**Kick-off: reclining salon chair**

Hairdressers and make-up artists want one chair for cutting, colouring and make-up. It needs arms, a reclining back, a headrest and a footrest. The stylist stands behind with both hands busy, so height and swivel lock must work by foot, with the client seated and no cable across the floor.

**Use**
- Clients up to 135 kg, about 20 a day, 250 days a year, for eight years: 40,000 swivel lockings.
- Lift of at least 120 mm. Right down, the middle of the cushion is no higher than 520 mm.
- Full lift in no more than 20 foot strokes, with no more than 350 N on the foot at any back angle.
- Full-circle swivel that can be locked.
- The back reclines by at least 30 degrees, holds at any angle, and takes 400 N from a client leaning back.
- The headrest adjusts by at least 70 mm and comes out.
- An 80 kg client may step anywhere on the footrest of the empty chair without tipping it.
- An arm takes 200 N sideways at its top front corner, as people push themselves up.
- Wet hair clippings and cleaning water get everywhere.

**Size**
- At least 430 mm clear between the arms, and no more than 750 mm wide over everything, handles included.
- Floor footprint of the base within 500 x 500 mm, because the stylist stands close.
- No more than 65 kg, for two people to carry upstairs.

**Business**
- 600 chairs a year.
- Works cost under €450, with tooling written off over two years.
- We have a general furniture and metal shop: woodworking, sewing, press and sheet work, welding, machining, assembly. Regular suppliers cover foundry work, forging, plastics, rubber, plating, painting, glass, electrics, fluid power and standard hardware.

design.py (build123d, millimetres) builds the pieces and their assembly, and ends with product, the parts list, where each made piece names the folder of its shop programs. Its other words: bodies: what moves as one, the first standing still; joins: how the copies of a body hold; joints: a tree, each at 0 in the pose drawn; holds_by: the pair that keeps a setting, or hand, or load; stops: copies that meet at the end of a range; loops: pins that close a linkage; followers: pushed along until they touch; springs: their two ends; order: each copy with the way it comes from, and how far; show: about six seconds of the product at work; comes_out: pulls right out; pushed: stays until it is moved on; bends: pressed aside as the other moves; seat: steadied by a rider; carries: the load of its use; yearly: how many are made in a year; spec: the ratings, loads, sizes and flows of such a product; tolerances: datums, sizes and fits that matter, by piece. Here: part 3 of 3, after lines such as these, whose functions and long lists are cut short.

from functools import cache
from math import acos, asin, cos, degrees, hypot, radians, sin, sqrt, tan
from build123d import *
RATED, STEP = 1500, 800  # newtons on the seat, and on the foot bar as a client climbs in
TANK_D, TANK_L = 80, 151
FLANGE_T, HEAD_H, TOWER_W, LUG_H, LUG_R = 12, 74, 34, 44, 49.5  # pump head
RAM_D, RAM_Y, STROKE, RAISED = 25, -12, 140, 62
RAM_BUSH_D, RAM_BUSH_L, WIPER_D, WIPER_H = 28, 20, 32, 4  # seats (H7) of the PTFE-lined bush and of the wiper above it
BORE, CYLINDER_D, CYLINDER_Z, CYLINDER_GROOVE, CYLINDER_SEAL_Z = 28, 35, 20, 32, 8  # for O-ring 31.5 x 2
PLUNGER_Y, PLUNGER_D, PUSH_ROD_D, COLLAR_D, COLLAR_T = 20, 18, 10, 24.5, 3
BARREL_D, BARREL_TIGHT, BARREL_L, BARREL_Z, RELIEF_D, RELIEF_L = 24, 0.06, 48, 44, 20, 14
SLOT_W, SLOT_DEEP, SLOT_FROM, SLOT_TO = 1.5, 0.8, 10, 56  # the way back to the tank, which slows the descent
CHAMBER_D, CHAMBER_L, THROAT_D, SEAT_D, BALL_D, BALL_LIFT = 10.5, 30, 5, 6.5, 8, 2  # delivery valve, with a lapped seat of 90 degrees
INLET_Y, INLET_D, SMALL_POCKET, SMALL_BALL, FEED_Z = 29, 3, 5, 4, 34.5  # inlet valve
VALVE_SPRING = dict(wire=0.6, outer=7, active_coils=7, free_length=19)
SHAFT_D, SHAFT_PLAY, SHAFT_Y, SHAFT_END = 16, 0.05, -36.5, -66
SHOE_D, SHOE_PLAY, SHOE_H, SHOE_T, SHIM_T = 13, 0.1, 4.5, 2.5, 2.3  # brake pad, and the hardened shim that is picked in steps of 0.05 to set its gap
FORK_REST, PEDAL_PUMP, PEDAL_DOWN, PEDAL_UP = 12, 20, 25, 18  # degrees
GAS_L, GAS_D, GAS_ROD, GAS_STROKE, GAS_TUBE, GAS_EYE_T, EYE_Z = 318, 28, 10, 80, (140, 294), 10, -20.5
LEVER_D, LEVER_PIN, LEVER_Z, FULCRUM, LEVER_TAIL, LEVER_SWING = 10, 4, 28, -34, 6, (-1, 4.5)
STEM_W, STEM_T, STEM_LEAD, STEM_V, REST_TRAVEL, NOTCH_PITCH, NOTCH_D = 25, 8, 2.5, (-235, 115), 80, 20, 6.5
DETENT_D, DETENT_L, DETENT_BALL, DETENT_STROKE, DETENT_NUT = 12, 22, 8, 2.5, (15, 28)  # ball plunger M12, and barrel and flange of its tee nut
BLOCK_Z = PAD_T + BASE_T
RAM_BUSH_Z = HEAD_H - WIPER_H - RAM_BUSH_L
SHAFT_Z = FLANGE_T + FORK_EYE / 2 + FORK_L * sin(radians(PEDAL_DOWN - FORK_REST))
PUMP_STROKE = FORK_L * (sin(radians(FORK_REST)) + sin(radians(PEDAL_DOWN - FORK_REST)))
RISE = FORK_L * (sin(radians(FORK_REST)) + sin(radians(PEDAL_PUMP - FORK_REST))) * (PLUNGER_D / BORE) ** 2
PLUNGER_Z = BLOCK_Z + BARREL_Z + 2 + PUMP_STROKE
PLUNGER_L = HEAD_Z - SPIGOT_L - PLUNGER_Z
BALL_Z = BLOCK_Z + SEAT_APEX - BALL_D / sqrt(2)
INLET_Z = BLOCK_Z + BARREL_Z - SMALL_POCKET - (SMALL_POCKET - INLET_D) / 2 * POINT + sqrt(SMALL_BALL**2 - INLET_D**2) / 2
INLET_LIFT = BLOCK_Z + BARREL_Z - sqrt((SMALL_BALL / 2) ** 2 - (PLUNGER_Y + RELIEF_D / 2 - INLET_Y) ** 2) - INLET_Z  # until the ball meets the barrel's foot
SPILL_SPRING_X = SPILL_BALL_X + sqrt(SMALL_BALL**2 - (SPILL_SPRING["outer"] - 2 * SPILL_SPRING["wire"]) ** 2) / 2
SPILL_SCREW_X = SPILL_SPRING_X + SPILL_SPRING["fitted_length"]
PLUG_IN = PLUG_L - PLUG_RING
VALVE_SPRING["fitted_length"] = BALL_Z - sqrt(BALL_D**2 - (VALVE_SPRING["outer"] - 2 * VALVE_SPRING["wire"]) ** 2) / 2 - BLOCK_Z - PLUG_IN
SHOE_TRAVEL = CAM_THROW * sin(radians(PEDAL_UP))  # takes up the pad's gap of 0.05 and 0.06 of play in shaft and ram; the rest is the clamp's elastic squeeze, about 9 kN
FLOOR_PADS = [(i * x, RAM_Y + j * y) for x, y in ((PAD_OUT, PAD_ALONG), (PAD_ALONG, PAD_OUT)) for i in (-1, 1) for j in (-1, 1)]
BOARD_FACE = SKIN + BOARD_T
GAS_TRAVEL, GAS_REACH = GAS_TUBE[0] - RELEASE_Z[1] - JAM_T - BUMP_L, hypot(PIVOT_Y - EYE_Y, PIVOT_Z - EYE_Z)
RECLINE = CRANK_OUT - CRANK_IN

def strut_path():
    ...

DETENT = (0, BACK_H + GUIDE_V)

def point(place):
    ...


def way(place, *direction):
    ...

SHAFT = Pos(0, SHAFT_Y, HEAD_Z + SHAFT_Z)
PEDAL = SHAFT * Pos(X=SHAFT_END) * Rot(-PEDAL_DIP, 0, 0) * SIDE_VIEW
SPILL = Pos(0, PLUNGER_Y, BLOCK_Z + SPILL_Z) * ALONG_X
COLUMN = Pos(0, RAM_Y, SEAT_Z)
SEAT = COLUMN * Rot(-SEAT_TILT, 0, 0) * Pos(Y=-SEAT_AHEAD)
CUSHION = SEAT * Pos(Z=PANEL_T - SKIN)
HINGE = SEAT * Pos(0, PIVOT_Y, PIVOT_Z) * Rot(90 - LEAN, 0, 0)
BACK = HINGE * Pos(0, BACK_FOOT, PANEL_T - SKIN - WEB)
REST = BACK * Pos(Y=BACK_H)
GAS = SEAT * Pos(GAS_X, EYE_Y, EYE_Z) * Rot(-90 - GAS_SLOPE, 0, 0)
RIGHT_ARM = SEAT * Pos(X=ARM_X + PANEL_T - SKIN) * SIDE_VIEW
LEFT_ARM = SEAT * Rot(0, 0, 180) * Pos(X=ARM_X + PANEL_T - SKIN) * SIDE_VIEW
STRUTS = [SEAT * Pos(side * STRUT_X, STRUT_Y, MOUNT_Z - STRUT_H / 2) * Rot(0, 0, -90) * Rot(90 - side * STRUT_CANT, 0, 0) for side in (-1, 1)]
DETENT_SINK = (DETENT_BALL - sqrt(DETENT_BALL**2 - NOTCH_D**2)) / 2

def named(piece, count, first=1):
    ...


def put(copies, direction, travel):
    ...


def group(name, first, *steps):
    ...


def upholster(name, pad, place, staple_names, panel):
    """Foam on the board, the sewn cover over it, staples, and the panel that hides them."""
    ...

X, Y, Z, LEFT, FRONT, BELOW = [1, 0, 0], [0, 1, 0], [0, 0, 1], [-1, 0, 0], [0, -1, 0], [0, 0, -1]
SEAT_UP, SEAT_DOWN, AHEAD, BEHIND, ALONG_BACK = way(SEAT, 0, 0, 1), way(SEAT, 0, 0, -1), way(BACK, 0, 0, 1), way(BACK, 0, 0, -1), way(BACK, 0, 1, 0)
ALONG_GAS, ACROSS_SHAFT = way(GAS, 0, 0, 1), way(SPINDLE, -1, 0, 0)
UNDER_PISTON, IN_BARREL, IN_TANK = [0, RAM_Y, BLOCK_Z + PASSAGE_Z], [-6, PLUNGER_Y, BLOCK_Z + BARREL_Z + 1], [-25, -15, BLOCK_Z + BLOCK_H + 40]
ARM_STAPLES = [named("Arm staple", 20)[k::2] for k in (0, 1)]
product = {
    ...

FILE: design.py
    "joints": [
        {"name": "column", "type": "turn-slide", "on": "base", "moves": "seat", "at": point(COLUMN), "axis": Z, "range": [-RAISED, STROKE - RAISED], "holds_by": "load"},
        {"name": "pedal", "type": "hinge", "on": "base", "moves": "pedal", "at": point(SHAFT), "axis": LEFT, "range": [-PEDAL_UP, PEDAL_DOWN]},
        {"name": "plunger", "type": "slide", "on": "base", "moves": "plunger", "at": [0, PLUNGER_Y, PLUNGER_Z], "axis": BELOW, "range": [0, PUMP_STROKE]},
        {"name": "delivery valve", "type": "slide", "on": "base", "moves": "delivery ball", "at": [0, PLUNGER_Y, BALL_Z], "axis": BELOW, "range": [0, BALL_LIFT]},
        # The inlet ball has no spring: its weight and the oil seat it
        {"name": "inlet valve", "type": "slide", "on": "base", "moves": "inlet ball", "at": [0, INLET_Y, INLET_Z], "axis": Z, "range": [0, INLET_LIFT], "holds_by": "load"},
        {"name": "overload valve", "type": "slide", "on": "base", "moves": "overload ball", "at": point(SPILL), "axis": X, "range": [0, 0.5], "holds_by": "load"},
        {"name": "brake", "type": "slide", "on": "base", "moves": "brake pad", "at": point(SHAFT), "axis": Y, "range": [0, SHOE_TRAVEL]},
        {"name": "recline", "type": "hinge", "on": "seat", "moves": "back", "at": point(HINGE), "axis": LEFT, "range": [0, RECLINE], "holds_by": ["Gas spring tube-1", "Gas spring rod-1"]},
        {"name": "spring swing", "type": "hinge", "on": "seat", "moves": "release head", "at": point(GAS), "axis": X, "range": [-0.9, 0.8]},
        {"name": "spring stroke", "type": "slide", "on": "release head", "moves": "gas tube", "at": point(GAS), "axis": ALONG_GAS, "range": [-GAS_TRAVEL, 0]},
        {"name": "lever", "type": "hinge", "on": "release head", "moves": "lever", "at": point(GAS * Pos(FULCRUM, 0, LEVER_Z)), "axis": way(GAS, 0, -1, 0), "range": list(LEVER_SWING), "holds_by": "hand"},
        {"name": "release", "type": "slide", "on": "release head", "moves": "release pin", "at": point(GAS), "axis": ALONG_GAS, "range": [0, 3]},
        {"name": "headrest", "type": "slide", "on": "back", "moves": "headrest", "at": point(REST), "axis": ALONG_BACK, "range": [0, -STEM_V[0]], "comes_out": True, "holds_by": ["Detent ball-1", "Stem-1"]},
        {"name": "detent", "type": "slide", "on": "back", "moves": "detent ball", "at": point(BACK * Pos(*DETENT, BOARD_FACE)), "axis": BEHIND, "range": [DETENT_SINK - DETENT_STROKE, DETENT_SINK + 0.2]},
    ],
    "stops": [
        {"joint": "pedal", "at": PEDAL_DOWN, "between": ["Fork arm-1", "Pump head-1"]},
        {"joint": "recline", "at": 0, "between": ["Gas spring tube-1", "Gas spring rod-1"]},
        {"joint": "recline", "at": RECLINE, "between": ["Gas spring tube-1", "Bump stop-1"]},
        *[{"joint": "lever", "at": end, "between": ["Recline lever-1", "Lever guide-1"]} for end in LEVER_SWING],
    ],
    "loops": [{"between": ["gas tube", "back"], "at": point(GAS * Pos(Z=GAS_L)), "axis": X}],
    "followers": [
        {"joint": "plunger", "between": ["Push button-1", "Fork pin-1"], "toward": -1},
        {"joint": "delivery valve", "between": ["Delivery ball-1", "Plunger nose-1"], "toward": -1},
        {"joint": "brake", "between": ["Brake shim-1", "Pedal shaft-1"], "pushed": True},
        {"joint": "release", "between": ["Gas spring pin-1", "Recline lever-1"], "toward": -1},
        {"joint": "detent", "between": ["Detent ball-1", "Stem-1"], "toward": -1},
    ],
    "bends": [["Release buffer-1", "Push button-1"]],
    "springs": [
        {"copy": "Overload spring-1", "from": ["base", point(SPILL * Pos(Z=SPILL_SCREW_X))], "to": ["overload ball", point(SPILL * Pos(Z=SPILL_SPRING_X))]},
        {"copy": "Return spring-1", "from": ["base", [0, PLUNGER_Y, BLOCK_Z + BARREL_Z + BARREL_L]], "to": ["plunger", [0, PLUNGER_Y, PLUNGER_Z + PLUNGER_L - COLLAR_T]]},
        {"copy": "Valve spring-1", "from": ["base", [0, PLUNGER_Y, BLOCK_Z + PLUG_IN]], "to": ["delivery ball", [0, PLUNGER_Y, BLOCK_Z + PLUG_IN + VALVE_SPRING["fitted_length"]]]},
    ],
    "order": [
        {"put": ["Base plate-1"]}, put(named("Floor pad", len(FLOOR_PADS)), BELOW, 10),
        group("pump", "Valve block-1",
              put("Delivery ball-1", BELOW, 40), put("Valve spring-1", BELOW, 40), put("Valve plug seal-1", BELOW, 20), put("Valve plug-1", BELOW, 20), put("Passage plug-1", Y, 20),
              put("Overload ball-1", X, 40), put("Overload spring-1", X, 40), put("Overload screw-1", X, 20),
              put("Inlet ball-1", Z, 30), put("Barrel-1", Z, 20), put("Tank seal-1", Z, 90),
              group("cylinder", "Cylinder-1", put("Cylinder seal-1", BELOW, 20)), put("@cylinder", Z, 80),
              group("ram", "Ram-1", put("Piston-1", BELOW, 30), put("Piston seal-1", BELOW, 20)), put("@ram", Z, 40),
              put("Return spring-1", Z, 400), group("plunger", "Plunger-1", put("Plunger nose-1", BELOW, 20)), put("@plunger", Z, 440),
              put("Tank tube-1", Z, 460),
              group("head", "Pump head-1", put("Tank seal-2", BELOW, 20), put("Ram seal-1", BELOW, 40), put("Push rod seal-1", BELOW, 30), put("Cover ring-1", Z, 20),
                    put("Ram bush-1", Z, 30), put("Wiper-1", Z, 20), put("Release buffer-1", Z, 80)), put("@head", Z, 320),
              put(named("Tie bolt seal", 2), Z, 20), put(named("Tie bolt", 2), Z, 160),
              put("Filler plug-1", Z, 20),  # after 0.25 l of ISO VG 32 oil
              put("Push button-1", Z, 20), put("Brake pad-1", FRONT, 40), put("Brake shim-1", FRONT, 40),
              group("fork", "Fork pin-1", put("Fork arm-1", LEFT, 20), put("Fork arm-2", X, 20)), put("@fork", Z, 290), put("Pedal shaft-1", LEFT, 100),
              put(named("Spring pin", 2), ACROSS_SHAFT, 60), put("Pump cover-1", Z, 300), put("Cross pin-1", LEFT, 40)),
        put("@pump", Z, 30), put(named("Base screw", 4), BELOW, 30),
        group("pedal", "Pedal arm-1", put("Pedal hub-1", way(PEDAL, -1, 0, 0), 30), put("Tread pin-1", X, 20), put("Tread-1", X, 130)),
        put("@pedal", LEFT, 160), put("Hub pin-1", ACROSS_SHAFT, 30),
        group("chair", "Seat board-1", put(named("Seat tee nut", 12), SEAT_UP, 30), *upholster("Seat", "seat", CUSHION, named("Seat staple", 12), "Dust cloth-1"), put(named("Seat spacer", 12), SEAT_DOWN, 10),
              group("carrier", "Carrier-1", put("Socket-1", BELOW, 30), put(["Rail-1", "Rail-2", "Spring lug-1"], SEAT_DOWN, 100), put("Socket brace-1", BELOW, 30)),
              put("@carrier", SEAT_DOWN, 100), put(named("Seat bolt", 4), SEAT_DOWN, 40),
              *[step for k, side, place, inward in ((1, "Left", LEFT_ARM, X), (2, "Right", RIGHT_ARM, LEFT)) for step in (
                  group(f"{side} arm", f"Arm board-{k}", put(named("Arm tee nut", 4 * k, 4 * k - 3), way(place, 0, 0, 1), 30), *upholster(f"{side} arm", "arm", place, ARM_STAPLES[k - 1], f"Arm panel-{k}"),
                        put(named("Arm spacer", 4 * k, 4 * k - 3), inward, 10), put(named("Arm bracket", 2 * k, 2 * k - 1), inward, 20), put(named("Arm screw", 4 * k, 4 * k - 3), inward, 40)),
                  put(f"@{side} arm", way(place, 0, 0, 1), 130), put(named("Seat bolt", 6 * k, 4 * k + 1), SEAT_DOWN, 40))],
              group("back", "Back board-1", put([*named("Back tee nut", 4), "Detent nut-1"], AHEAD, 30), put("Stem guide-1", AHEAD, 20), put(named("Guide screw", 4), AHEAD, 30),
                    *upholster("Back", "back", BACK, named("Back staple", 12), "Back panel-1"), put(named("Back spacer", 4), BEHIND, 10),
                    group("hinge", "Back plate-1", put("Crank cheek-1", LEFT, 20), put("Hinge cheek-1", X, 20), put("Pivot bush-1", LEFT, 20), put("Pivot bush-2", X, 20)),
                    put("@hinge", BEHIND, 100), put(named("Back bolt", 4), BEHIND, 40)),
              put("@back", Y, 200),
              *[step for k, out in ((1, LEFT), (2, X)) for step in (put(f"Pivot shim-{k}", out, 10), put(f"Pivot screw-{k}", out, 50))],
              group("gas spring", ["Gas spring tube-1", "Gas spring rod-1", "Gas spring pin-1"], *[put(f"{p}-1", way(GAS, 0, 0, -1), 40) for p in ("Bump stop", "Jam nut", "Release head")],
                    put("Recline lever-1", LEFT, 60), put("Lever pin-1", way(GAS, 0, 1, 0), 30), put("Lever guide-1", LEFT, 210), put("Lever grip-1", LEFT, 30)),
              put("@gas spring", SEAT_DOWN, 100), put(named("Seat bolt", 8, 7), SEAT_DOWN, 40), put("Eye screw-1", LEFT, 60),
              put(named("Crank washer", 2), SEAT_DOWN, 30), put("Crank screw-1", LEFT, 40),
              group("footrest", "Footrest plate-1", put(named("Strut", 2), SEAT_DOWN, 20), put("Foot bar-1", way(STRUTS[0], *(strut_path() % 1)), 30), put("Bar cap-1", LEFT, 20), put("Bar cap-2", X, 20)),
              put("@footrest", SEAT_DOWN, 40), put(named("Footrest washer", 4), SEAT_DOWN, 10), put(named("Footrest bolt", 4), SEAT_DOWN, 30)),
        put("@chair", Z, 500), {"put": ["Socket screw-1"], "path": [[0, 25, 0], way(SEAT, 0, 320, 0)]},
        group("headrest", "Headrest board-1", put("Stem-1", AHEAD, 20), put(named("Stem screw", 2), BEHIND, 30), *upholster("Headrest", "rest", REST, named("Headrest staple", 6), "Headrest panel-1")),
        put("@headrest", ALONG_BACK, 250), put(["Detent-1", "Detent ball-1"], BEHIND, 30),
    ],
    "show": [
        *[step for k in (1, 2) for step in ({"move": {"pedal": PEDAL_PUMP, "column.slide": k * RISE}, "seconds": 0.4}, {"move": {"pedal": 0}, "seconds": 0.3})],
        {"move": {"lever": LEVER_SWING[1], "headrest": REST_TRAVEL - NOTCH_PITCH}, "seconds": 0.4},
        {"move": {"recline": RECLINE}, "seconds": 1},
        {"move": {"lever": 0}, "seconds": 0.2},
        {"move": {"column.turn": 60}, "seconds": 1},
        {"move": {"pedal": PEDAL_DOWN}, "seconds": 0.3},
        {"move": {"column.slide": -RAISED}, "seconds": 1.2},
        {"move": {"pedal": 0}, "seconds": 0.3},
    ],
    # The shim takes up what these sizes add to the brake pad's gap
    "tolerances": {"Pump head": {"datums": [[0, TANK_D / 2 - 1, 0], [0, RAM_Y, RAM_BUSH_Z + RAM_BUSH_L / 2]], "features": [{"at": [TOWER_W / 2 - 5, SHAFT_Y, SHAFT_Z], "d": SHAFT_D, "size": "H7", "position": 0.1}]},
                   "Brake pad": {"datums": [[0, 0, 0]], "features": [{"at": [0, 0, SHOE_T + RAM_D / 2], "d": RAM_D, "position": 0.2}]}},
    "carries": [{"on": ["Seat face-1"], "newtons": RATED}, {"on": ["Foot bar-1"], "newtons": STEP}],
    "spec": {
        "size": [None, 755, 1140],
        "grams": 58800,
        "work": [{"drive": "pedal", "by": "foot", "out": "plunger", "travel": PUMP_STROKE, "newtons": (RATED + 300) * (PLUNGER_D / BORE) ** 2}],
        "loads": [{"on": "Seat face-1", "newtons": RATED, "way": BELOW}, {"on": "Back face-1", "newtons": 400, "way": BEHIND}, {"on": "Foot bar-1", "newtons": STEP, "way": BELOW},
                  {"joint": "pedal", "newtons": 350}, {"in": "Cylinder-1", "bar": 46}],
        # The way down from under the piston to the tank, and its two valves one by one: the delivery ball, and the plunger's slot
        "flows": [{"of": "mineral oil", "bar": 33, "in": start, "out": end, "open": {"pedal": PEDAL_DOWN}, "shut": {"pedal": 0}, "bore": SLOT_DEEP}
                  for start, end in ((UNDER_PISTON, IN_TANK), (UNDER_PISTON, IN_BARREL), (IN_BARREL, IN_TANK))],
    },
}
